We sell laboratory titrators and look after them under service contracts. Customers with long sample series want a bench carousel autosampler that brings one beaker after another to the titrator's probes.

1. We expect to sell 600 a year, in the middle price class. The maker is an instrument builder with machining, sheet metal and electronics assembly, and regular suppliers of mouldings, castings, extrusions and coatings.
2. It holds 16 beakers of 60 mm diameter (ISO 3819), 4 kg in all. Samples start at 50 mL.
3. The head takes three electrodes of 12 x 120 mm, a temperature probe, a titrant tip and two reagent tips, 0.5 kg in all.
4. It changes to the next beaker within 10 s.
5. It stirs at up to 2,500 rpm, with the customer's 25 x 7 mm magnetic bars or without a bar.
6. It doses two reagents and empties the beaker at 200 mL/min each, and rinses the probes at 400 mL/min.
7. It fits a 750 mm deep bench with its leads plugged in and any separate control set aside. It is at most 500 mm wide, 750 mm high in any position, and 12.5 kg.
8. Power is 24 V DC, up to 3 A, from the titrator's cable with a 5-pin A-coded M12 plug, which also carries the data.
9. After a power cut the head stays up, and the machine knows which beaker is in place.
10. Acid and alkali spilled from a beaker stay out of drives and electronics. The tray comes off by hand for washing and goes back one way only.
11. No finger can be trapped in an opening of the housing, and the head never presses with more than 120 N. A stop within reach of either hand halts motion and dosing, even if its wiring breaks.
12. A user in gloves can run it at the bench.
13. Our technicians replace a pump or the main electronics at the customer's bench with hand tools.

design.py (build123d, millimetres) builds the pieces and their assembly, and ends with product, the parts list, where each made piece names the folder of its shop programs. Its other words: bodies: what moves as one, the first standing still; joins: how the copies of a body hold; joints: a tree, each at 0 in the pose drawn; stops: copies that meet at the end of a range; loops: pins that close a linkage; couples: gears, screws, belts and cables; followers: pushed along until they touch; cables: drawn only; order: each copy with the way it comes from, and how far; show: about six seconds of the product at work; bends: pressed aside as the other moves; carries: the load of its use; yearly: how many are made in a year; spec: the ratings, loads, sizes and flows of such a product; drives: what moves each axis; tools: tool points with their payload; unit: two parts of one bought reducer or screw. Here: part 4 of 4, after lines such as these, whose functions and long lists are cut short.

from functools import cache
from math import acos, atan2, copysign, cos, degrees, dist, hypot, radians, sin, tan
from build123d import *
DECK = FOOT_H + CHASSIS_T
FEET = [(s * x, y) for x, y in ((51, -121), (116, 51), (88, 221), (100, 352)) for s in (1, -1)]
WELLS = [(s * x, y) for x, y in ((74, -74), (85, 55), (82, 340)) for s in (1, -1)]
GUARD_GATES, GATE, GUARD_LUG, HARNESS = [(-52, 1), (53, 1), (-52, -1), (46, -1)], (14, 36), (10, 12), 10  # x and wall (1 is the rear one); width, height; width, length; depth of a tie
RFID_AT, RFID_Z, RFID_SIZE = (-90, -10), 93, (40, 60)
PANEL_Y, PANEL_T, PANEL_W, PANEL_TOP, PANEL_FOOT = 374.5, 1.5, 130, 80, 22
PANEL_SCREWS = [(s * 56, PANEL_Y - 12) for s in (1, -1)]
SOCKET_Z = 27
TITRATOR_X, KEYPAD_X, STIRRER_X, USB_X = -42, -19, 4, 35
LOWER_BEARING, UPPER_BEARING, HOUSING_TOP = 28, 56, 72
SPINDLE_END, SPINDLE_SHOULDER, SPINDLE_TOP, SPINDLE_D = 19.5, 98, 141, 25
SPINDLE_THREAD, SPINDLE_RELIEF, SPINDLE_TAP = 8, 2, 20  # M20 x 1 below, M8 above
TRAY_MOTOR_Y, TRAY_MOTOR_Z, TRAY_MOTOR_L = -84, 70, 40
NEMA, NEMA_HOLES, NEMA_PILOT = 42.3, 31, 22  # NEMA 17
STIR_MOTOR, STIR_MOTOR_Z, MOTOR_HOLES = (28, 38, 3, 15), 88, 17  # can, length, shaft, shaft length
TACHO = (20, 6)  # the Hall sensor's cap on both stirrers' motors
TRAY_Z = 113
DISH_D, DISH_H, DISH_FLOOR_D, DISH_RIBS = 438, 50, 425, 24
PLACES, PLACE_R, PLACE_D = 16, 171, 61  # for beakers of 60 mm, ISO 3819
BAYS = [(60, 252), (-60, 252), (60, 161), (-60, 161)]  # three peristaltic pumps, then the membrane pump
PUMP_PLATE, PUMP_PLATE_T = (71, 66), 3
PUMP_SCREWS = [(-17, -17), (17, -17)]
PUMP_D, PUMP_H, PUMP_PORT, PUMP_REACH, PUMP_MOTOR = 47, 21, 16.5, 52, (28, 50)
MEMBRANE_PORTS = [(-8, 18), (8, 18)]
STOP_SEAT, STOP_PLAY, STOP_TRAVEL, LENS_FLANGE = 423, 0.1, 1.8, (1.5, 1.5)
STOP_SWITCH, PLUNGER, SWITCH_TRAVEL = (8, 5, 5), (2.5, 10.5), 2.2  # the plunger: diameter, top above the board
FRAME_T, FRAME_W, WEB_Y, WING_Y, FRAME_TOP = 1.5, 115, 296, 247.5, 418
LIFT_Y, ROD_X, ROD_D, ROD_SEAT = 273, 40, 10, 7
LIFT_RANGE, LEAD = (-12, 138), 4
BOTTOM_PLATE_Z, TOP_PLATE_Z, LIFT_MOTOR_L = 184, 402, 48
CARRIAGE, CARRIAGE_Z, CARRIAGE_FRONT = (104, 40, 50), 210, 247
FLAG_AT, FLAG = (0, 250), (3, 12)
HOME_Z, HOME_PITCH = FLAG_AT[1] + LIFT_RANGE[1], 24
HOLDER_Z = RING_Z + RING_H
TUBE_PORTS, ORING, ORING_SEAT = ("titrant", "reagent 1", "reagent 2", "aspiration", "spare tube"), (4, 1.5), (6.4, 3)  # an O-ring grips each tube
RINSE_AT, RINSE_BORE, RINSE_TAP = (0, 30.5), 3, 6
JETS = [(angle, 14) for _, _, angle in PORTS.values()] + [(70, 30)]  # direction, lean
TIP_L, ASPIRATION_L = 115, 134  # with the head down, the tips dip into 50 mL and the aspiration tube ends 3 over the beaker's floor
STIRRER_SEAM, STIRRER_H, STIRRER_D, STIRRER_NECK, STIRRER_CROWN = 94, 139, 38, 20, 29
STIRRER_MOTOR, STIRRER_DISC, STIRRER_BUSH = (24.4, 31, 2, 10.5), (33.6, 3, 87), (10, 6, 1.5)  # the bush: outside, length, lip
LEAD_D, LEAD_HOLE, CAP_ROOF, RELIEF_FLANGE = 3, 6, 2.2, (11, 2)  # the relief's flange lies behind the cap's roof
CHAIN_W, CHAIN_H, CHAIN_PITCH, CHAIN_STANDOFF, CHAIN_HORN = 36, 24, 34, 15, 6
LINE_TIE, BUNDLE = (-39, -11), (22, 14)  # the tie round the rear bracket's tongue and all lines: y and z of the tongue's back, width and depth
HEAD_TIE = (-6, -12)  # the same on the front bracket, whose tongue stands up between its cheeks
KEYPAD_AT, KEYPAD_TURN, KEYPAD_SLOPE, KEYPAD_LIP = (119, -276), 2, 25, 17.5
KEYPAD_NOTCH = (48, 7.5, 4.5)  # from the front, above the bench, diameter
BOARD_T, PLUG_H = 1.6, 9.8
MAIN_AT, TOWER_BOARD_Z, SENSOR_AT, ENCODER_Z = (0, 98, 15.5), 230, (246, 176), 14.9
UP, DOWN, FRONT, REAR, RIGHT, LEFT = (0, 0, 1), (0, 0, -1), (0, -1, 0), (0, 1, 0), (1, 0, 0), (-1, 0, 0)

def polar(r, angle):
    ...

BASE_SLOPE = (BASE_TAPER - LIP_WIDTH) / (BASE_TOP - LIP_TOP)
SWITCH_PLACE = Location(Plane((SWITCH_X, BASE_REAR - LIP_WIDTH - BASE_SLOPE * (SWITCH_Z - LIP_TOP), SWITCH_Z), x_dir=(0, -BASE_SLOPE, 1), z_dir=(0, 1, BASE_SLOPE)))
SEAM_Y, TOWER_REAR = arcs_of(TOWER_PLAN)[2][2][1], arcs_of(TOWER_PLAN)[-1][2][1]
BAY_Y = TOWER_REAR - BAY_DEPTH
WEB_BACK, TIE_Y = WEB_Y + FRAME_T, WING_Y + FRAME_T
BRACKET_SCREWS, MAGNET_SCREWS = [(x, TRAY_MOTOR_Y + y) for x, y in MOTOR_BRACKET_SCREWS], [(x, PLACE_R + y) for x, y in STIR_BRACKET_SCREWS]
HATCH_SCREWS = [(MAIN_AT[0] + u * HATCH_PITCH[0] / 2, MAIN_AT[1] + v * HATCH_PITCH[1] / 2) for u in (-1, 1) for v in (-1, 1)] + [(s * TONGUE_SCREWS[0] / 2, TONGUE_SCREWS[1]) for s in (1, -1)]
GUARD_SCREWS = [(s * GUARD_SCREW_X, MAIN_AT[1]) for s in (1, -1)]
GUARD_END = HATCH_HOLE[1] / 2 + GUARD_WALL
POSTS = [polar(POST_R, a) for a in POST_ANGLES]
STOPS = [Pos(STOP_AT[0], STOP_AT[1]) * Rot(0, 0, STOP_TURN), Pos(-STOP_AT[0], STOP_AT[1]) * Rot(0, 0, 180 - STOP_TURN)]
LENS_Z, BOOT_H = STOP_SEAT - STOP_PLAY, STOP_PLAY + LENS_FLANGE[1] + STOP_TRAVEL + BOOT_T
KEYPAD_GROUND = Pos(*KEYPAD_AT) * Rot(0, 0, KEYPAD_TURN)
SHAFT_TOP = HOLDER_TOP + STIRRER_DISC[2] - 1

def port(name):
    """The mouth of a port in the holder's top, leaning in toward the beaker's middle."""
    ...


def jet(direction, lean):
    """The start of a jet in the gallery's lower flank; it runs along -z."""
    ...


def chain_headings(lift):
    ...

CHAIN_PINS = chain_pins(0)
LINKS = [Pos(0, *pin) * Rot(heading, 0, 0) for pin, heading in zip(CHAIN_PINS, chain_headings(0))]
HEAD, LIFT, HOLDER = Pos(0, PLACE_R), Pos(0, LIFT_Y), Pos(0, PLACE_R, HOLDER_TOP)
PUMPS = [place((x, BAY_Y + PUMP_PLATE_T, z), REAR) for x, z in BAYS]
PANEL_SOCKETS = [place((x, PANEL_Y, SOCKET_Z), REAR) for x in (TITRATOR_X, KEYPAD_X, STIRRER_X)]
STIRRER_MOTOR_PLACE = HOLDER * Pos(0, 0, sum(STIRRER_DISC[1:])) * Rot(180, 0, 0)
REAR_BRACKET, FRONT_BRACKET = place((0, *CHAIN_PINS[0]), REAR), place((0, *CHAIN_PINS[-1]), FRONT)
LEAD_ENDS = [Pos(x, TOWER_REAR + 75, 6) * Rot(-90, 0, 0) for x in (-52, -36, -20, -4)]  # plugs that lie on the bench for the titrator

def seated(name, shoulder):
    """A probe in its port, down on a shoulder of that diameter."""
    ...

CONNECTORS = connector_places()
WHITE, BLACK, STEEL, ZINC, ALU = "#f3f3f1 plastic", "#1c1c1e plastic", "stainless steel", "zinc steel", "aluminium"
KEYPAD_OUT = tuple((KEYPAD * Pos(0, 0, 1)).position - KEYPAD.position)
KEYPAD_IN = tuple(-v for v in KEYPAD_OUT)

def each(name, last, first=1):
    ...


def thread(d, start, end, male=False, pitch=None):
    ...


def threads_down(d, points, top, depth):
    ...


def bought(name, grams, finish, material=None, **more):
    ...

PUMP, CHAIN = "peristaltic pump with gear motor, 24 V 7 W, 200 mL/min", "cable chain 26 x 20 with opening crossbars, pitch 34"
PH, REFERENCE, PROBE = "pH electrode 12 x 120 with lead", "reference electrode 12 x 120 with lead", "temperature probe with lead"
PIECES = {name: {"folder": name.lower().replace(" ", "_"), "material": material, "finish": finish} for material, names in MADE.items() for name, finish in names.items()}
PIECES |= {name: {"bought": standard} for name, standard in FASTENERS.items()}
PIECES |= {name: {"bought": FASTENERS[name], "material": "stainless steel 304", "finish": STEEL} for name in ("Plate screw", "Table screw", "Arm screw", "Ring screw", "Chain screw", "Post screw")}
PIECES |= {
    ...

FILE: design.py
    "Pump body": bought(PUMP, 150, "#c9cbd0 plastic", threads=threads_down(3, PUMP_SCREWS, 4.5, 4.5)), "Pump cap": bought(PUMP, 12, "#6f68c0 plastic", "PC"),
    "Pump rotor": bought(PUMP, 6, WHITE, "acetal (POM)"), "Pump tube": bought(PUMP, 6, "#f0efe6 plastic", "silicone"),
    "Membrane pump": bought("membrane pump 24 V 7 W, 400 mL/min", 130, BLACK, threads=[thread(8, (*p, -PUMP_PLATE_T), (*p, 6), True, 1) for p in MEMBRANE_PORTS]),
    "Inlet nut": bought("bulkhead nut M8 x 1, blue", 0.5, "#3f9be0 plastic", "PP", threads=[thread(8, (0, 0, 0), (0, 0, 5), pitch=1)]),
    "Outlet nut": bought("bulkhead nut M8 x 1, yellow", 0.5, "#eadf62 plastic", "PP", threads=[thread(8, (0, 0, 0), (0, 0, 5), pitch=1)]),
    "Electrode glass": bought(PH, 22, "clear", "glass"), "Electrode cap": bought(PH, 12, "#4c7d32 plastic"),
    "Reference glass": bought(REFERENCE, 22, "clear", "glass"), "Reference cap": bought(REFERENCE, 8, BLACK),
    "Probe handle": bought(PROBE, 11, WHITE), "Probe stem": bought(PROBE, 8, STEEL),
    "Dosing tip": bought(f"PTFE dosing tip 4 x {TIP_L} with fitting", 3, "#ebe6da plastic", "PTFE"),
    "Aspiration tube": bought(f"stainless aspiration tube 4 x {ASPIRATION_L} with fitting", 9, STEEL, "stainless steel 316"),
    "Rinse barb": bought("hose barb M5 for 4 mm bore, with sealing face", 0.4, WHITE, "PP", threads=[thread(5, (0, 0, 0), (0, 0, -4), True)]),
    "Strain relief": bought("grooved strain relief sleeve for a 3 mm lead and a 6 mm hole", 0.7, "black rubber", "rubber"),
    "Lead tie": bought("cable tie 2.5, closed on the stirrer's lead as its anchorage", 0.1, WHITE, "PA6"),
    "Chain link": bought(CHAIN, 8, "#2b2b2d plastic", "PA6-GF30"),
    "Rear bracket": bought("end bracket with pins and tie tongue for cable chain 26 x 20", 10, "#2b2b2d plastic", "PA6-GF30"),
    "Front bracket": bought("end bracket with holes and tie tongue for cable chain 26 x 20", 9, "#2b2b2d plastic", "PA6-GF30"),
    "Probe plug": bought("probe lead plug", 10, BLACK), "Titrant fitting": bought("tube fitting 1/4-28", 2, BLACK, "PP"),
    "Display": bought("LCD 2 x 20 with backlight, 5 V 0.2 W", 14, "#7f9fe6 plastic", "glass")}
PIECES["Spindle"]["threads"] = [thread(20, (0, 0, 0), (0, 0, SPINDLE_THREAD), True, 1), *threads_down(8, [(0, 0)], SPINDLE_TOP - SPINDLE_END, SPINDLE_TAP)]
PIECES["Electrode holder"]["threads"] = threads_down(5, [RINSE_AT], 0, RINSE_TAP)

CONNECTOR_COPIES = {key: f"Connector {key[0]}-{[k for k in CONNECTORS if k[0] == key[0]].index(key) + 1}" for key in CONNECTORS}
UPPER_NUTS, CHASSIS_NUTS = len(FEET + HATCH_SCREWS), len(FEET + HATCH_SCREWS + WELLS + BRACKET_SCREWS + PANEL_SCREWS + GUARD_SCREWS)
FRAME_NUTS, HATCH_NUTS = each("Clinch nut", CHASSIS_NUTS + 4, CHASSIS_NUTS + 1), each("Clinch nut", CHASSIS_NUTS + 6, CHASSIS_NUTS + 5)
LINK_BODIES = [f"link {k + 1}" for k in range(len(LINKS))]
PROBES = {"electrode": ["Electrode glass-1", "Electrode cap-1"], "reference": ["Reference glass-1", "Reference cap-1"], "temperature": ["Probe stem-1", "Probe handle-1"],
          "titrant": ["Dosing tip-1"], "reagent 1": ["Dosing tip-2"], "reagent 2": ["Dosing tip-3"], "aspiration": ["Aspiration tube-1"]}
BODIES = {
    "base": ["Chassis-1"],
    "tray": ["Spindle-1", *each("Tray bearing inner", 2), "Inner spacer-1", "Locknut-1", "Encoder magnet-1", "Tray pulley-1", "Table flange-1", *each("Set screw M4", 2), "Turntable-1",
             *each("Table screw", 6), *each("Tray pin", 3), "Dish-1", "RFID tag-1", "Tray plate-1", *each("Plate screw", len(POSTS)), "Hand screw-1", *each("Beaker", PLACES)],
    "tray rotor": ["Tray motor shaft-1", "Motor pulley-1", "Pinion set screw-1"],
    "lift rotor": ["Lead screw-1", "Screw bearing inner-1"],
    "head": ["Carriage-1", *each("Guide bush", 4), "Lead nut-1", *each("Nut screw", 2), "Home flag-1", "Carriage bridge-1", *each("Bridge screw", 4), "Head arm-1", "Head ring-1", *each("Ring screw", 2),
             *each("Holder pin", 2), "Chain post-1", *each("Arm screw", 2), "Electrode holder-1", *sum(PROBES.values(), []), "Stirrer body-1", "Stirrer cap-1", "Strain relief-1", "Lead tie-1", "Stirrer disc-1",
             "Stirrer motor-1", *each("Motor screw", 8, 7), "Stirrer bush-1", "Front bracket-1", "Head tie-1", *each("Post screw", 3), *each("Bridge dowel", 2), *each("Arm dowel", 2), "Rinse sleeve-1", "Rinse barb-1",
             *each("Port O-ring", len(TUBE_PORTS))],
    "propeller": ["Stirrer motor shaft-1", "Stirrer shaft-1", "Propeller-1"],
    "magnets": ["Magnet motor shaft-1", "Magnet carrier-1", *each("Stirrer magnet", 2), "Carrier set screw-1"],
    **{f"pump rotor {k}": [f"Pump rotor-{k}"] for k in (1, 2, 3)},
    **{f"stop {part} {k}": [f"Stop {part}-{k}"] for k in (1, 2) for part in ("lens", "plunger")},
    **{body: [f"Chain link-{k + 1}"] for k, body in enumerate(LINK_BODIES)}}


def joined(how, copies, to):
    return [[copy, to, how] for copy in copies]


JOINS = [
    *joined("press", each("Clinch nut", CHASSIS_NUTS), "Chassis-1"), *joined("press", each("Standoff", 4) + HATCH_NUTS, "Hatch-1"), *joined("press", each("Short standoff", 2), "Encoder board-1"),
    *joined("press", FRAME_NUTS + each("Standoff", 10, 5) + each("Small clinch nut", 6, 5), "Tower frame-1"),
    *joined("press", each("Small clinch nut", 4), "Connector panel-1"),
    *joined("press", each("Housing dowel", 2), "Bearing housing-1"), *joined("press", each("Tray bearing inner", 2), "Spindle-1"),
    *joined("press", each("Tray pin", 3), "Turntable-1"), *joined("press", each("Guide rod", 2), "Motor plate-1"), *joined("press", each("Guide bush", 4) + each("Bridge dowel", 2) + ["Home flag-1"], "Carriage-1"),
    *[[f"Buffer-{k + 1}", f"Guide rod-{k % 2 + 1}", "press"] for k in range(4)],
    ["Screw bearing inner-1", "Lead screw-1", "press"],  # a push fit that floats along the screw's end
    ["Screw bearing outer-1", "Top plate-1", "press"], ["Power switch-1", "Base shell-1", "snap"], ["Circlip-1", "Bearing housing-1", "snap"],
    *joined("press", each("Insert M4", 4), "Tower front-1"), *joined("press", each("Insert M3", 19), "Tower rear-1"),  # the knurled inserts are sunk in hot
    *joined("press", each("Holder pin", 2), "Head ring-1"), *joined("press", each("Arm dowel", 2), "Head arm-1"),
    ["Stirrer plug-1", "Stirrer socket-1", "press"], ["Blanking plug-1", "Keypad tub-1", "press"], ["Line tie-1", "Rear bracket-1", "tie"],
    ["Head tie-1", "Front bracket-1", "tie"], *joined("tie", each("Harness tie", len(GUARD_GATES)), "Harness guard-1"),
    ["Encoder magnet-1", "Spindle-1", "glue"], *joined("glue", each("Stirrer magnet", 2), "Magnet carrier-1"), ["RFID tag-1", "Dish-1", "glue"], ["Sensor window-1", "Tower front-1", "glue"],
    ["Slot bar-1", "Baffle-1", "glue"],
    *[[copy, key[1], "solder"] for key, copy in CONNECTOR_COPIES.items()], *[[f"Stop switch-{k}", f"Stop board-{k}", "solder"] for k in (1, 2)], ["Display-1", "Keypad board-1", "solder"],
    *joined("glue", ["Keypad foil-1", "Display pane-1"], "Keypad bezel-1"), ["Display pane-1", "Keypad foil-1", "glue"], *joined("glue", each("Keypad foot", 4), "Keypad tub-1"),
    *joined("rests", each("Beaker", PLACES), "Dish-1"), ["Electrode holder-1", "Head ring-1", "rests"], ["Rinse sleeve-1", "Electrode holder-1", "glue"],
    *joined("rests", ["Electrode cap-1", "Reference cap-1", "Probe handle-1", "Stirrer body-1"], "Electrode holder-1"),
    *joined("press", each("Port O-ring", len(TUBE_PORTS)), "Electrode holder-1"), *[[PROBES[name][0], f"Port O-ring-{k}", "press"] for k, name in enumerate(TUBE_PORTS[:4], 1)],
    *joined("glue", ["Stirrer cap-1", "Stirrer disc-1"], "Stirrer body-1"), ["Stirrer bush-1", "Stirrer body-1", "press"], ["Strain relief-1", "Stirrer cap-1", "snap"],
    ["Stirrer shaft-1", "Stirrer motor shaft-1", "press"], ["Propeller-1", "Stirrer shaft-1", "snap"]]


def hinge(name, on, moves, at, axis=UP, **more):
    return {"name": name, "type": "hinge", "on": on, "moves": moves, "at": list(at), "axis": list(axis), **more}


def chain_bends(lift):
    headings = chain_headings(lift)
    return [b - a for a, b in zip([90] + headings, headings)]

def lift_to(lift):
    """A move of the head: the chain rolls through its arch, and its legs stay against their straight stops."""
    bends = zip(chain_bends(0), chain_bends(lift))
    return {"lift": lift, **{f"chain {k + 1}": round(b - a, 1) for k, (a, b) in enumerate(bends) if k not in (4, 6, 7, 8, 10)}}


CHAIN_BENDS = chain_bends(0)
JOINTS = [
    hinge("tray", "base", "tray", (0, 0, UPPER_BEARING), after={"lift": LIFT_RANGE[1]}), hinge("tray rotor", "base", "tray rotor", (0, TRAY_MOTOR_Y, TRAY_MOTOR_Z)),
    {"name": "lift", "type": "slide", "on": "base", "moves": "head", "at": [0, LIFT_Y, CARRIAGE_Z], "axis": list(UP), "range": list(LIFT_RANGE)},
    hinge("lift rotor", "base", "lift rotor", (0, LIFT_Y, BOTTOM_PLATE_Z)),
    hinge("overhead stirrer", "head", "propeller", (0, PLACE_R, SHAFT_TOP)), hinge("magnetic stirrer", "base", "magnets", (0, PLACE_R, STIR_MOTOR_Z)),
    *[hinge(f"pump {k + 1}", "base", f"pump rotor {k + 1}", at.position, REAR) for k, at in enumerate(PUMPS[:3])],
    # Each lens lies on its switch's sprung plunger, with play under its collar
    *[{"name": f"{name} {k + 1}", "type": "slide", "on": "base", "moves": f"stop {part} {k + 1}", "at": [*at.position][:2] + [LENS_Z], "axis": list(DOWN), "range": span,
       "holds_by": [f"Stop {part}-{k + 1}", f"Stop {seat}-{k + 1}"]}
      for k, at in enumerate(STOPS) for name, part, seat, span in (("stop", "lens", "plunger", [-STOP_PLAY, STOP_TRAVEL]), ("stop switch", "plunger", "switch", [0, SWITCH_TRAVEL]))],
    *[hinge(f"chain {k + 1}", on, body, (0, *CHAIN_PINS[k]), RIGHT, range=[round(-1 - CHAIN_BENDS[k], 1), round(36 - CHAIN_BENDS[k], 1)], limp=True)
      for k, (on, body) in enumerate(zip(["base"] + LINK_BODIES, LINK_BODIES))]]


def put(copies, way=None, travel=40):
    return {"put": [copies] if isinstance(copies, str) else copies, **({"from": list(way), "travel": travel} if way else {})}


def group(name, *steps):
    return {"group": name, "steps": list(steps)}


def board_group(copy, way, *more):
    """A board with its connectors soldered in, from the side that they stand on."""
    return group(copy[:-2].lower() + copy[-2:], put(copy), put([c for key, c in CONNECTOR_COPIES.items() if key[1] == copy], way, 15), *more)


def port_way(name):
    return tuple((port(name) * Pos(0, 0, 1)).position - port(name).position)


ORDER = [
    put("Chassis-1"), put(each("Clinch nut", UPPER_NUTS), UP), put(each("Clinch nut", CHASSIS_NUTS, UPPER_NUTS + 1), DOWN),
    put(each("Foot", 8), DOWN), put(each("Foot screw", 8), DOWN),
    group("spindle", put("Spindle-1"), put("Encoder magnet-1", DOWN), put("Tray pulley-1", UP, 90), put("Set screw M4-1", RIGHT)),
    group("hub", put("Bearing housing-1"), put(each("Housing dowel", 2), DOWN), put(["Tray bearing outer-1", "Tray bearing inner-1"], UP, 50), put(["Inner spacer-1", "Outer spacer-1"], UP),
          put(["Tray bearing outer-2", "Tray bearing inner-2"], UP), put("Circlip-1", UP), put("@spindle", UP, 70), put("Locknut-1", DOWN)),
    put("@hub", UP), put(each("Housing screw", 4), DOWN),
    board_group("Encoder board-1", UP, put(each("Short standoff", 2), DOWN)), {"put": ["@encoder board-1"], "path": [[58, 0, 0], [0, 0, 120]]}, put(each("Encoder screw", 2), DOWN),
    group("tray drive", put("Motor bracket-1"), put(["Tray motor-1", "Tray motor shaft-1"], DOWN, 90), put(each("Motor screw", 4), UP), put("Motor pulley-1", UP), put("Pinion set screw-1", RIGHT)),
    # The closed belt is slipped over both pulleys with the motor slid in, and tensioned in the bracket's slots
    put("@tray drive", UP), {"put": ["Belt-1"], "in_place": "wound"}, put(each("Bracket screw", 4), UP),
    group("panel", put("Connector panel-1"), put(each("Small clinch nut", 4), FRONT), put(["Titrator socket-1", "Accessory socket-1", "Stirrer socket-1", *each("Slot blank", 2)], REAR),
          put([*each("Socket nut", 3), "USB socket-1"], FRONT), put(each("Blank screw", 6), REAR)),
    put("@panel", UP), put(each("Panel screw", 2), UP),
    # The whole harness is laid now, with its loops hanging through the hatch's opening; the leads to reader, lift and tower are plugged in at their far ends later
    put("Harness guard-1", UP, 100), put(each("Guard screw", 2), UP), {"put": each("Harness tie", len(GUARD_GATES)), "in_place": "tied"},
    group("shell", put("Base shell-1"), put("RFID reader-1", DOWN, 100), put(each("Reader screw", 4), DOWN, 100)),
    put("@shell", UP, 150), put(each("Shell screw", 6), UP, 100), put("Power switch-1", (0, 1, BASE_SLOPE)),
    put("Table flange-1", UP, 60), put("Set screw M4-2", RIGHT),
    group("table", put("Turntable-1"), put(each("Tray pin", 3), UP)), put("@table", UP, 50), put(each("Table screw", 6), UP),
    group("carriage", put("Carriage-1"), put(each("Guide bush", 2), DOWN), put(each("Guide bush", 4, 3), UP), put("Home flag-1", REAR), put(each("Bridge dowel", 2), FRONT), put("Lead nut-1", DOWN),
          put(each("Nut screw", 2), DOWN)),
    group("top", put("Top plate-1"), put(["Screw bearing outer-1", "Screw bearing inner-1"], DOWN)),
    group("frame", put("Tower frame-1"), put(FRAME_NUTS, UP), put(each("Standoff", 10, 5) + each("Small clinch nut", 6, 5), FRONT),
          {"put": ["Edge strip-1"], "in_place": "wound"}),  # the strip is pushed onto the window's edge, all the way round
    board_group("Tower board-1", REAR), group("baffle", put("Baffle-1"), put("Slot bar-1", FRONT)),
    group("lift", put("Motor plate-1"), put(["Lift motor-1", "Lead screw-1"], DOWN, 230), put(each("Lift motor screw", 4), UP), put(each("Guide rod", 2), UP), put(each("Buffer", 2), UP, 220),
          put("@carriage", UP, 210), put(each("Buffer", 4, 3), UP), put("@top", UP), put("@baffle", FRONT), put(each("Baffle screw", 4), FRONT), put("Carriage bridge-1", FRONT),
          put(each("Bridge screw", 4), FRONT), put("@frame", REAR, 70), put(each("End plate screw", 4), REAR), put(["Home switch-1"], REAR), put("@tower board-1", REAR), put(each("Board screw", 12, 5), REAR)),
    put("@lift", UP, 110), put(each("Frame screw", 4), DOWN),
    board_group("Sensor board-1", REAR),
    group("front", put("Tower front-1"), put("Sensor window-1", FRONT), put(each("Insert M4", 4), REAR), put("@sensor board-1", REAR), put(each("Boss screw", 2), REAR)),
    {"put": ["@front"], "path": [[0, -22, 0], [0, 0, 330]]}, put(each("Tie post", 4), REAR),
    *[board_group(f"Stop board-{k}", UP, put([f"Stop switch-{k}", f"Stop plunger-{k}"], UP)) for k in (1, 2)],
    group("cap", put("Tower cap-1"), put(each("Stop lens", 2), DOWN), put(each("Stop boot", 2), DOWN), put("@stop board-1", DOWN), put("@stop board-2", DOWN), put(each("Boss screw", 6, 3), DOWN)),
    put("@cap", UP), put(each("Cap screw", 2), DOWN, 15),
    group("rear", put("Tower rear-1"), put(each("Insert M3", 19), REAR)), put("@rear", REAR, 100), put(each("Rear screw", 4), REAR),
    *[group(f"pump {k}", put(f"Pump plate-{k}"), put([f"Pump {part}-{k}" for part in ("body", "cap", "rotor", "tube")], REAR, 60), put(each("Pump screw", 2 * k, 2 * k - 1), FRONT))
      for k in (1, 2, 3)],
    group("pump 4", put("Membrane plate-1"), put("Membrane pump-1", FRONT), put(["Inlet nut-1", "Outlet nut-1"], REAR)),
    # Each pump is plugged in through its side opening, and then the cover slides under its plate
    *[put(f"@pump {k}", REAR, 60) for k in (1, 2, 3, 4)], *[put(f"Side cover-{k}", RIGHT if x > 0 else LEFT) for k, (x, _) in enumerate(BAYS, 1)], put(each("Bay screw", 16), REAR),
    group("magnet drive", put("Stirrer bracket-1"), put(["Magnet motor-1", "Magnet motor shaft-1"], DOWN, 60), put(each("Motor screw", 6, 5), UP), put("Magnet carrier-1", UP),
          put("Carrier set screw-1", RIGHT), put(each("Stirrer magnet", 2), UP)),
    board_group("Main board-1", UP),
    group("hatch", put("Hatch-1"), put(each("Standoff", 4) + HATCH_NUTS, DOWN), put("@main board-1", UP), put(each("Board screw", 4), UP), put("@magnet drive", UP), put(each("Bracket screw", 6, 5), UP)),
    # All leads are plugged in before the hatch goes up; their loops fold into the guard
    put("@hatch", DOWN, 110), put(each("Hatch screw", len(HATCH_SCREWS)), DOWN),
    group("carousel", put("Dish-1"), put("RFID tag-1", DOWN), put("Tray plate-1", UP), put(each("Plate screw", len(POSTS)), UP)),
    put("@carousel", UP, 340), put("Hand screw-1", UP, 330), put(each("Beaker", PLACES), UP, 340),
    group("arm", put("Head arm-1"), put(each("Arm dowel", 2), REAR)),
    group("ring", put("Head ring-1"), put(each("Holder pin", 2), UP), put("@arm", REAR), put(each("Ring screw", 2), REAR)),
    put("@ring", FRONT), put("Chain post-1", FRONT), put(each("Arm screw", 2), FRONT),
    put("Rear bracket-1", REAR), put(each("Chain screw", 3), REAR), put("Front bracket-1", FRONT), put(each("Post screw", 3), FRONT),
    group("holder", put("Electrode holder-1"), put("Rinse sleeve-1", DOWN), put("Rinse barb-1", UP), *[put(f"Port O-ring-{k}", port_way(name), 10) for k, name in enumerate(TUBE_PORTS, 1)]),
    {"put": ["@holder"], "path": [[0, 0, 22], [0, -400, 0]]},
    group("rotor", put("Stirrer disc-1"), put(["Stirrer motor-1", "Stirrer motor shaft-1"], UP), put(each("Motor screw", 8, 7), DOWN), put("Stirrer shaft-1", DOWN)),
    # Relief and tie go on the lead, which is soldered to the motor; the cap slides down the lead onto them
    group("stirrer top", put("Stirrer cap-1"), put("Strain relief-1", DOWN, 70), {"put": ["Lead tie-1"], "in_place": "tied"}),
    group("stirrer", put("Stirrer body-1"), put("Stirrer bush-1", UP, 130), put("@rotor", UP, 230), put("@stirrer top", UP, 50)),
    # The user snaps the propeller on with the head raised, and pulls it off to lift the stirrer out
    put("@stirrer", UP, 310), {"put": ["Propeller-1"], "path": [[0, 0, -12.5], [*polar(10, 240), 0], [0, 0, 95], [0, -420, 0]]},
    *[put(copies, port_way(name), 300) for name, copies in PROBES.items()],
    *[{"put": [copy], "in_place": "opened"} for copy in each("Chain link", len(LINKS))],  # each link's cheeks spring over the pins of the last
    {"put": ["Line tie-1", "Head tie-1"], "in_place": "tied"},
    board_group("Keypad board-1", KEYPAD_IN, put("Display-1", KEYPAD_OUT)),
    group("keypad", put("Keypad bezel-1"), put("Display pane-1", KEYPAD_OUT), put("Keypad foil-1", KEYPAD_OUT), put("Key mat-1", KEYPAD_IN), put("@keypad board-1", KEYPAD_IN),
          {"put": ["Cable tie-1"], "in_place": "tied"}, put("Keypad tub-1", KEYPAD_IN), put(each("Keypad screw", 4), KEYPAD_IN), put(each("Keypad foot", 4), DOWN),
          put("Blanking plug-1", (*polar(1, KEYPAD_TURN), 0))),
    put("@keypad", FRONT), put(["Cable plug-1", "Stirrer plug-1"], REAR), put([*each("Probe plug", 3), "Titrant fitting-1"], REAR)]


def spot(at, point=(0, 0, 0), way=UP, body="base"):
    """A point of a cable, and its direction there, both given in the place at."""
    where = (at * Pos(*point)).position
    return [body, [round(v, 2) for v in where], [round(v, 3) for v in ((at * Pos(*point) * Pos(*way)).position - where).normalized()]]


def via(point, way, body="base"):
    return spot(Pos(), point, way, body)


def plug(copy, name, way=DOWN, pin=0):
    """The top of a plug, or a pin so far from its middle; a cable that ends there comes down into it."""
    return spot(next(at for key, at in CONNECTORS.items() if key[1:] == (f"{copy}" if "-" in copy else f"{copy} board-1", name)), (pin, 0, PLUG_H), way)


def probe_top(name, shoulder, height):
    return spot(seated(name, shoulder), (0, 0, height), UP, "head")


def in_fitting(name):
    return [probe_top(name, 7.6, height) for height in (12, 20)]


def through_chain(x, z, first=None):
    """A lane back to the tower, and out through the tie on the rear bracket. It comes in through the tie on the front bracket, or under the crossbar of the link numbered first."""
    tied = [] if first else [spot(FRONT_BRACKET, (0.9 * x, HEAD_TIE[0], HEAD_TIE[1] + 8 - 0.75 * z), REAR, "head")]
    lane = [spot(LINKS[k], (x, CHAIN_PITCH / 2, z), FRONT, LINK_BODIES[k]) for k in range((first or len(LINKS)) - 1, -1, -1)]
    return tied + lane + [spot(REAR_BRACKET, (-0.9 * x, LINE_TIE[0], LINE_TIE[1] + 8 - 0.75 * z), FRONT)]


def probe_loop(x, y, up, z):
    """The slack that lets a probe be drawn out of its port. It hangs behind the stirrer, coming down at x, y to a height z, and rises to the tie at another x."""
    rear = CHAIN_PINS[-1][0] + 7
    return [via((x, y, z + 11), DOWN, "head"), via(((x + up) / 2, (y + rear) / 2, z), (up - x, rear - y, 0), "head"), via((up, rear, z + 11), UP, "head")]


def to_bench(k, x):
    return [via((x, TOWER_REAR + 36, 220), DOWN), via((LEAD_ENDS[k].position.X / 2, TOWER_REAR + 50, 80), (-0.15, 0.05, -1)), spot(LEAD_ENDS[k])]


def to_pump(k, side, x):
    end = spot(PUMPS[k], (side * PUMP_PORT, PUMP_REACH - 8, 10), FRONT)
    return [via(((x + end[1][0]) / 2, TOWER_REAR + 24, end[1][2] + 53), (end[1][0] - x, -15, -70)), spot(PUMPS[k], (side * PUMP_PORT, PUMP_REACH, 10), FRONT), end]


def cable(d, finish, *stops):
    return {"d": d, "finish": finish, "through": list(stops)}


def service_loop(name, gate, lane, x, top=86, pin=0):
    """A lead from its tie at a gate of the guard, in a lane (across, depth below the gate's top) of the bundle. Its last 180 mm or more loop over the main board at x, so that the hatch comes down with it plugged in."""
    end, (middle, side), z = plug("Main", name, pin=pin), GUARD_GATES[gate], DECK + GATE[1] - lane[1]
    (u, y, _), inward, wall = end[1], (0, -side, 0), MAIN_AT[1] + side * GUARD_END
    return [via((middle + lane[0], wall + side * GUARD_LUG[1] / 2, z), inward), via((middle + lane[0], wall - side * 12, z), inward), via((x, y - side * 32, z), inward),
            via(((2 * x + u) / 3, y - side * 50, (z + top) / 2), UP), via(((x + 2 * u) / 3, y - side * 24, top), (0, side, 0)), via((u, y, top - 22), DOWN), end]


def from_panel(x, lane, z):
    return [via((x, PANEL_Y - (23.5 if x == USB_X else 12), SOCKET_Z), FRONT), via((lane, WEB_Y, z), FRONT)]


def pump_lead(k, pin):
    """From the motor's end, with slack for the pump to be drawn out of its bay."""
    (x, z), end = BAYS[k], plug("Tower", f"pump {k + 1}", pin=pin)
    side, way, (u, _, level) = copysign(1, x), copysign(1, end[1][2] - z), end[1]
    return [via((x + side * (PUMP_MOTOR[0] / 2 - 0.5), BAY_Y - 40 + 2 * pin, z), (side, 0, 0)), via((side * 92, BAY_Y - 36 + 2 * pin, z - way * 12), (0, 0, -way)),
            via((side * 92, BAY_Y - 22 + pin, z - way * 26), REAR), via((side * (92 + 2 * pin), BAY_Y - 14, z), (0, 0, way)), via((side * 84, BAY_Y - 20, level), (-side, -1, 0)),
            via((u, BAY_Y - 40, level), FRONT), end]


# Supply: 24 V 3 A from the titrator's cable at the 5-pin socket, through the rocker switch, to the main board's 2.5 A fuse and series diode, and back by the black wire.
# Rails on the main board: 24 V 2.5 A; motor rail 24 V 2.1 A behind the stop transistor; 5 V 1 A from a switching regulator for keypad and USB; 3.3 V 0.3 A for logic and sensors.
# Tray and lift steppers: one A4988 each on the motor rail, by the cables "tray" and "lift". Their crests are set to 0.9 and 0.41 A: the tray stalls at 1.3 N m, the lift at 90 N.
# Neither axis has a brake: without current, the nut's friction and the motor's detent hold the head.
# Magnetic and overhead stirrers, 0.17 A at most: a MOSFET and a 0.2 A resettable fuse each on the main board, fed from the motor rail, by the cables "magnet" and "stirrer" (through the mini-DIN socket and the chain).
# Their Hall tachos come back by the same cables to two timer inputs; the controller holds the set speed, and stops dosing if the pulses cease.
# Four pumps, 0.3 A each: a MOSFET and a 0.35 A resettable fuse each on the tower board, fed from the motor rail by the cable "tower".
# Tray encoder and RFID reader: SPI, by the cables "encoder" and "rfid". Home switch: an input of the tower board. Keypad and titrator: RS-485, biased to 0.24 V when idle.
# The data lines that reach the rear panel (both RS-485 pairs, USB and the overhead stirrer's tacho) pass TVS diodes at their plugs on the main board
# Beaker sensor: I2C by way of the tower board, which also switches its emitter; a reading with the emitter off is taken from each with it on.
# The stop buttons are normally closed, in series in the line LOOP. A press or a loose lead takes LOOP low: this clears the pumps' outputs and, as does a reset of the controller, a flip-flop
# that holds the motor rail off until the controller arms it again. The loop is loaded by 750 ohm (4 mA), so that a damp film of 10 k over an open contact leaves only 0.23 V.
# Electrodes and temperature probe belong to the titrator's circuit: their leads cross the chain and end in plugs behind the tower.
# The probes' leads and the pumps' hoses are tied at both ends of the chain. The stirrer's lead and the titrant line leave it higher up, with slack for the stroke; to take either out, two crossbars are opened.
# Pumps 1 and 2 dose reagents, pump 3 empties the beaker, and the membrane pump sprays the probes through a 6 x 4 hose; the other port of each takes the hose of the user's bottle.
WIRE, LEAD_GREY, TUBE = "#3a3a3c plastic", "#cfc8c2 plastic", "#e4e6e6 plastic"
PAIR = ((-1.25, "red plastic"), (1.25, "black plastic"))
CABLES = [
    cable(2, "red plastic", via((TITRATOR_X + 3, PANEL_Y - 12, SOCKET_Z), FRONT), via((-20, 346, 40), (1, 0, 0.3)), via((50, 357, 44), (1, 0.2, 0)), spot(SWITCH_PLACE, (-3.5, 0, -16), (0, 1, 0.3))),
    cable(2, "red plastic", spot(SWITCH_PLACE, (3.5, 0, -16), (0, -1, -0.3)), via((48, 350, 52), (-1, -0.8, 0)), via((30, WEB_Y, 54), FRONT), *service_loop("power", 1, (-0.5, 6), 39, pin=PAIR[0][0])),
    cable(2, "black plastic", via((TITRATOR_X + 1, PANEL_Y - 12, SOCKET_Z + 3), FRONT), via((0, 338, 52), (1, -0.5, 0.2)), via((32, WEB_Y, 57), FRONT), *service_loop("power", 1, (2, 6), 42, pin=PAIR[1][0])),
    cable(4, WIRE, *from_panel(TITRATOR_X, -32, 48), *service_loop("titrator", 0, (2.6, 2.1), -49.5)), cable(3, WIRE, *from_panel(KEYPAD_X, -24, 40), *service_loop("keypad", 0, (-0.6, 6.3), -36)),
    cable(3, WIRE, *from_panel(STIRRER_X, 24, 44), *service_loop("stirrer", 1, (-3, 1.6), 34)), cable(3, WIRE, *from_panel(USB_X, -16, 38), *service_loop("usb", 0, (2.4, 5.7), -24)),
    cable(4, WIRE, via((0, TRAY_MOTOR_Y + 26, TRAY_MOTOR_Z - 35), REAR), via((30, -42, 38), (1, 0.5, 0)), via((62, -4, 44), (-0.1, 1, 0)), *service_loop("tray", 3, (2.6, 2.1), 48, 77)),
    cable(4, WIRE, via((NEMA / 2 + 5, LIFT_Y, BOTTOM_PLATE_Z - 43), RIGHT), via((44, 271, 120), DOWN), via((44, 253, 80), (0, -1, -0.6)), *service_loop("lift", 1, (2.8, 2.1), 53, 88)),
    cable(3, WIRE, via((0, PLACE_R - 5, STIR_MOTOR_Z - STIR_MOTOR[1] - TACHO[1]), DOWN), via((4, 156, 34), (0.3, -1, 0)), via((11, 146, 40), (0.4, -1, 0)), plug("Main", "magnet")),
    cable(4.5, WIRE, plug("Encoder", "main", UP), via((47, 16, 44), (-0.3, 1, 0)), *service_loop("encoder", 3, (-2.3, 2.3), 26)),
    cable(4.5, WIRE, via((RFID_AT[0], RFID_AT[1] + 23, RFID_Z - BOARD_T - PLUG_H), DOWN), via((-72, 12, 50), (1, 0.2, -0.5)), *service_loop("rfid", 2, (0, 2.3), -44, 76)),
    cable(5, WIRE, plug("Tower", "main", UP), via((0, 337, 156), DOWN), via((-4, 315, 105), (0, -0.3, -1)), via((-14, 270, 72), (-0.2, -1, -0.1)), via((-48, 200, 54), (-0.3, -1, -0.25)),
          *service_loop("tower", 0, (-2.4, 2.6), -54)),
    cable(4, WIRE, plug("Sensor", "tower", UP), via((-36, 273, 155), DOWN), via((-30, WEB_Y, 120), REAR), via((-25, 329, 155), UP), plug("Tower", "beaker")),
    cable(4, WIRE, via((FLAG_AT[0], WEB_BACK + 3, HOME_Z), REAR), via((0, 315, 365), DOWN), via((0, 329, 302), DOWN), plug("Tower", "home")),
    *[cable(4, WIRE, plug(f"Stop board-{k}", "tower", REAR), via((s * 49, 291, 428), REAR), via((s * 52, 321, 400), DOWN), via((s * 22, 331, 304), DOWN), plug("Tower", name))
      for k, s, name in ((1, 1, "right stop"), (2, -1, "left stop"))],
    *[cable(1.5, colour, *pump_lead(k, pin)) for k in range(len(BAYS)) for pin, colour in PAIR],
    cable(4, LEAD_GREY, plug("Keypad", "lead", UP), spot(KEYPAD_GROUND, (-68, *KEYPAD_NOTCH[:2]), LEFT), spot(KEYPAD_GROUND, (-79, *KEYPAD_NOTCH[:2]), LEFT), spot(KEYPAD_GROUND, (-97, 85, 4), REAR),
          spot(KEYPAD_GROUND, (-66, 128, 2.5), (1, 0.4, 0)), via((88, -105, 2.5), REAR), via((70, 20, 2.5), REAR), via((20, 400, 2.5), (0.1, 1, 0)), via((24, 450, 6), REAR), via((0, 472, 16), LEFT),
          spot(PANEL_SOCKETS[1], (0, 0, 35), DOWN)),
    cable(LEAD_D, "black rubber", spot(STIRRER_MOTOR_PLACE, (0, 0, -STIRRER_MOTOR[1] - TACHO[1]), DOWN, "head"), spot(HOLDER, (0, 0, STIRRER_H + 14), UP, "head"),
          via((1, 175, 445), (0, 1, 1.1), "head"), via((-5, 198, 452), (-0.4, 1, 0.5), "head"), *through_chain(-10, -4, 12), via((-6, TOWER_REAR + 44, 220), DOWN), via((STIRRER_X, PANEL_Y + 62, 55), DOWN), spot(PANEL_SOCKETS[2], (0, 0, 35), DOWN)),
    cable(6, "#12a0e0 plastic", probe_top("titrant", 7.6, 14), via((28, 160, 335), (-0.03, 0.06, 1), "head"), via((18, 174, 400), (-0.25, 0.3, 1), "head"), via((3, 194, 448), (-0.25, 0.5, 1), "head"),
          *through_chain(-3, -4, 12), *to_bench(3, 0)),
    cable(3, "black rubber", probe_top("electrode", 16, 68), via((-27, 184, 350), (0.1, 0.3, 1), "head"), via((-19, 190, 360), (1, 0.3, 0), "head"), via((-10, 192, 348), DOWN, "head"),
          *probe_loop(-11, 193, -11, 286), *through_chain(-9, 4), *to_bench(0, -12)),
    cable(3, WHITE, probe_top("temperature", 10, 86), via((-24, 172, 374), (0.3, 1, 0.3), "head"), via((-14, 189, 379), (1, 0.6, 0), "head"), via((-4, 193.5, 364), DOWN, "head"),
          *probe_loop(-4, 193, -4, 304), *through_chain(-4, 4), *to_bench(1, -8)),
    cable(3, "black rubber", probe_top("reference", 16, 40), via((25, 186, 326), (0, 0.1, 1), "head"), via((25, 196, 335), REAR, "head"), via((24, 205, 325), DOWN, "head"),
          *probe_loop(24, 205, 6, 284), *through_chain(1, 4), *to_bench(2, -4)),
    cable(4, TUBE, *in_fitting("reagent 1"), via((20, 166, 312), (0, 1, 1), "head"), via((8, 200, 329), (-0.4, 1, 0.6), "head"), *through_chain(4, -4), *to_pump(0, 1, 4)),
    cable(4, TUBE, *in_fitting("reagent 2"), via((22, 178, 308), (-0.4, 0.8, 1), "head"), via((11, 201, 326), (-0.4, 0.8, 0.8), "head"), *through_chain(9, -4), *to_pump(1, -1, 9)),
    cable(4, TUBE, *in_fitting("aspiration"), via((-13, 201, 318), (0.45, 0.5, 1), "head"), *through_chain(-7, 0), via((12, TOWER_REAR + 48, 290), (0.2, 0, -1)),
          via((30, TOWER_REAR + 36, 246), (0.5, -0.7, -0.6)), spot(PUMPS[2], (PUMP_PORT, PUMP_REACH, 10), FRONT), spot(PUMPS[2], (PUMP_PORT, PUMP_REACH - 8, 10), FRONT)),
    cable(6, TUBE, spot(HOLDER, (*RINSE_AT, 4), UP, "head"), via((2, 205, 305), (0.12, 0.25, 1), "head"), *through_chain(8, 4), via((-10, TOWER_REAR + 16, 290), (-0.15, 0, -1)),
          via((-34, TOWER_REAR + 52, 215), (-0.3, 0.3, -1)), spot(PUMPS[3], (*MEMBRANE_PORTS[0], 16), DOWN), spot(PUMPS[3], (*MEMBRANE_PORTS[0], 6), DOWN))]
# Each flow is listed through the head only; its hose is one of the cables, and its pump a bought unit
FLOWS = [{"of": "water", "bar": 1, "in": probe_top(name, 7.6, start)[1], "out": probe_top(name, 7.6, end)[1], "bore": bore}
         for name, start, end, bore in [(name, 10, 2 - TIP_L, 1.2) for name in TUBE_PORTS[:3]] + [("aspiration", 2 - ASPIRATION_L, 10, 2.5)]]
FLOWS += [{"of": "water", "bar": 1, "in": spot(HOLDER, (*RINSE_AT, 10))[1], "out": spot(HOLDER * jet(*JETS[1]), (0, 0, -2))[1], "bore": 0.6}]

product = {
    "name": "Carousel titration autosampler", "yearly": 600, "pieces": PIECES, "bodies": BODIES, "joins": JOINS, "joints": JOINTS,
    "stops": [{"joint": f"stop {k}", "at": at, "between": pair} for k in (1, 2) for at, pair in ((-STOP_PLAY, [f"Stop lens-{k}", "Tower cap-1"]), (STOP_TRAVEL, [f"Stop lens-{k}", f"Stop boot-{k}"]))],
    "followers": [{"joint": f"stop switch {k}", "between": [f"Stop plunger-{k}", f"Stop lens-{k}"], "toward": -1} for k in (1, 2)],
    "bends": [[f"Stop boot-{k}", f"Stop plunger-{k}"] for k in (1, 2)],
    "loops": [{"between": [LINK_BODIES[-1], "head"], "at": [0, *CHAIN_PINS[-1]], "axis": list(RIGHT)}],
    "couples": [{"follows": "tray rotor", "drive": "tray", "between": ["Motor pulley-1", "Tray pulley-1"], "belt": "Belt-1"},
                {"follows": "lift rotor", "drive": "lift", "ratio": -360 / LEAD, "between": ["Lead screw-1", "Lead nut-1"], "unit": True}],
    "drives": [{"joint": "tray", "by": ["Tray motor-1", "Tray motor shaft-1"], "rated": 1, "peak": 1.3, "speed": 30},
               {"joint": "lift", "by": ["Lift motor-1", "Lead screw-1"], "rated": 50, "peak": 90, "speed": 40},
               {"joint": "overhead stirrer", "by": ["Stirrer motor-1", "Stirrer motor shaft-1"], "rated": 0.005, "peak": 0.015, "speed": 15000},
               {"joint": "magnetic stirrer", "by": ["Magnet motor-1", "Magnet motor shaft-1"], "rated": 0.01, "peak": 0.03, "speed": 15000},
               *[{"joint": f"pump {k}", "by": [f"Pump body-{k}", f"Pump rotor-{k}"], "rated": 0.1, "peak": 0.2, "speed": 1800} for k in (1, 2, 3)]],
    "tools": [{"on": "Electrode holder-1", "at": [0, PLACE_R, HOLDER_Z], "payload_kg": 0.5}, {"on": "Dish-1", "at": [0, 0, TRAY_Z], "payload_kg": 4}],
    "carries": [{"on": ["Dish-1"], "newtons": 40}],
    "cables": CABLES, "order": ORDER,
    "show": [{"move": lift_to(LIFT_RANGE[1]), "seconds": 1.5}, {"move": {"tray": 2 * 360 / PLACES}, "seconds": 1.5}, {"move": lift_to(LIFT_RANGE[0]), "seconds": 1.5},
             {"move": {"overhead stirrer": 1440, "pump 1": 720, "pump 2": 720, "pump 3": 720}, "seconds": 2, "steady": True}],
    "spec": {"grams": 11100, "size": [DISH_D, None, None], "volts": 24, "watts": 70, "flows": FLOWS}}
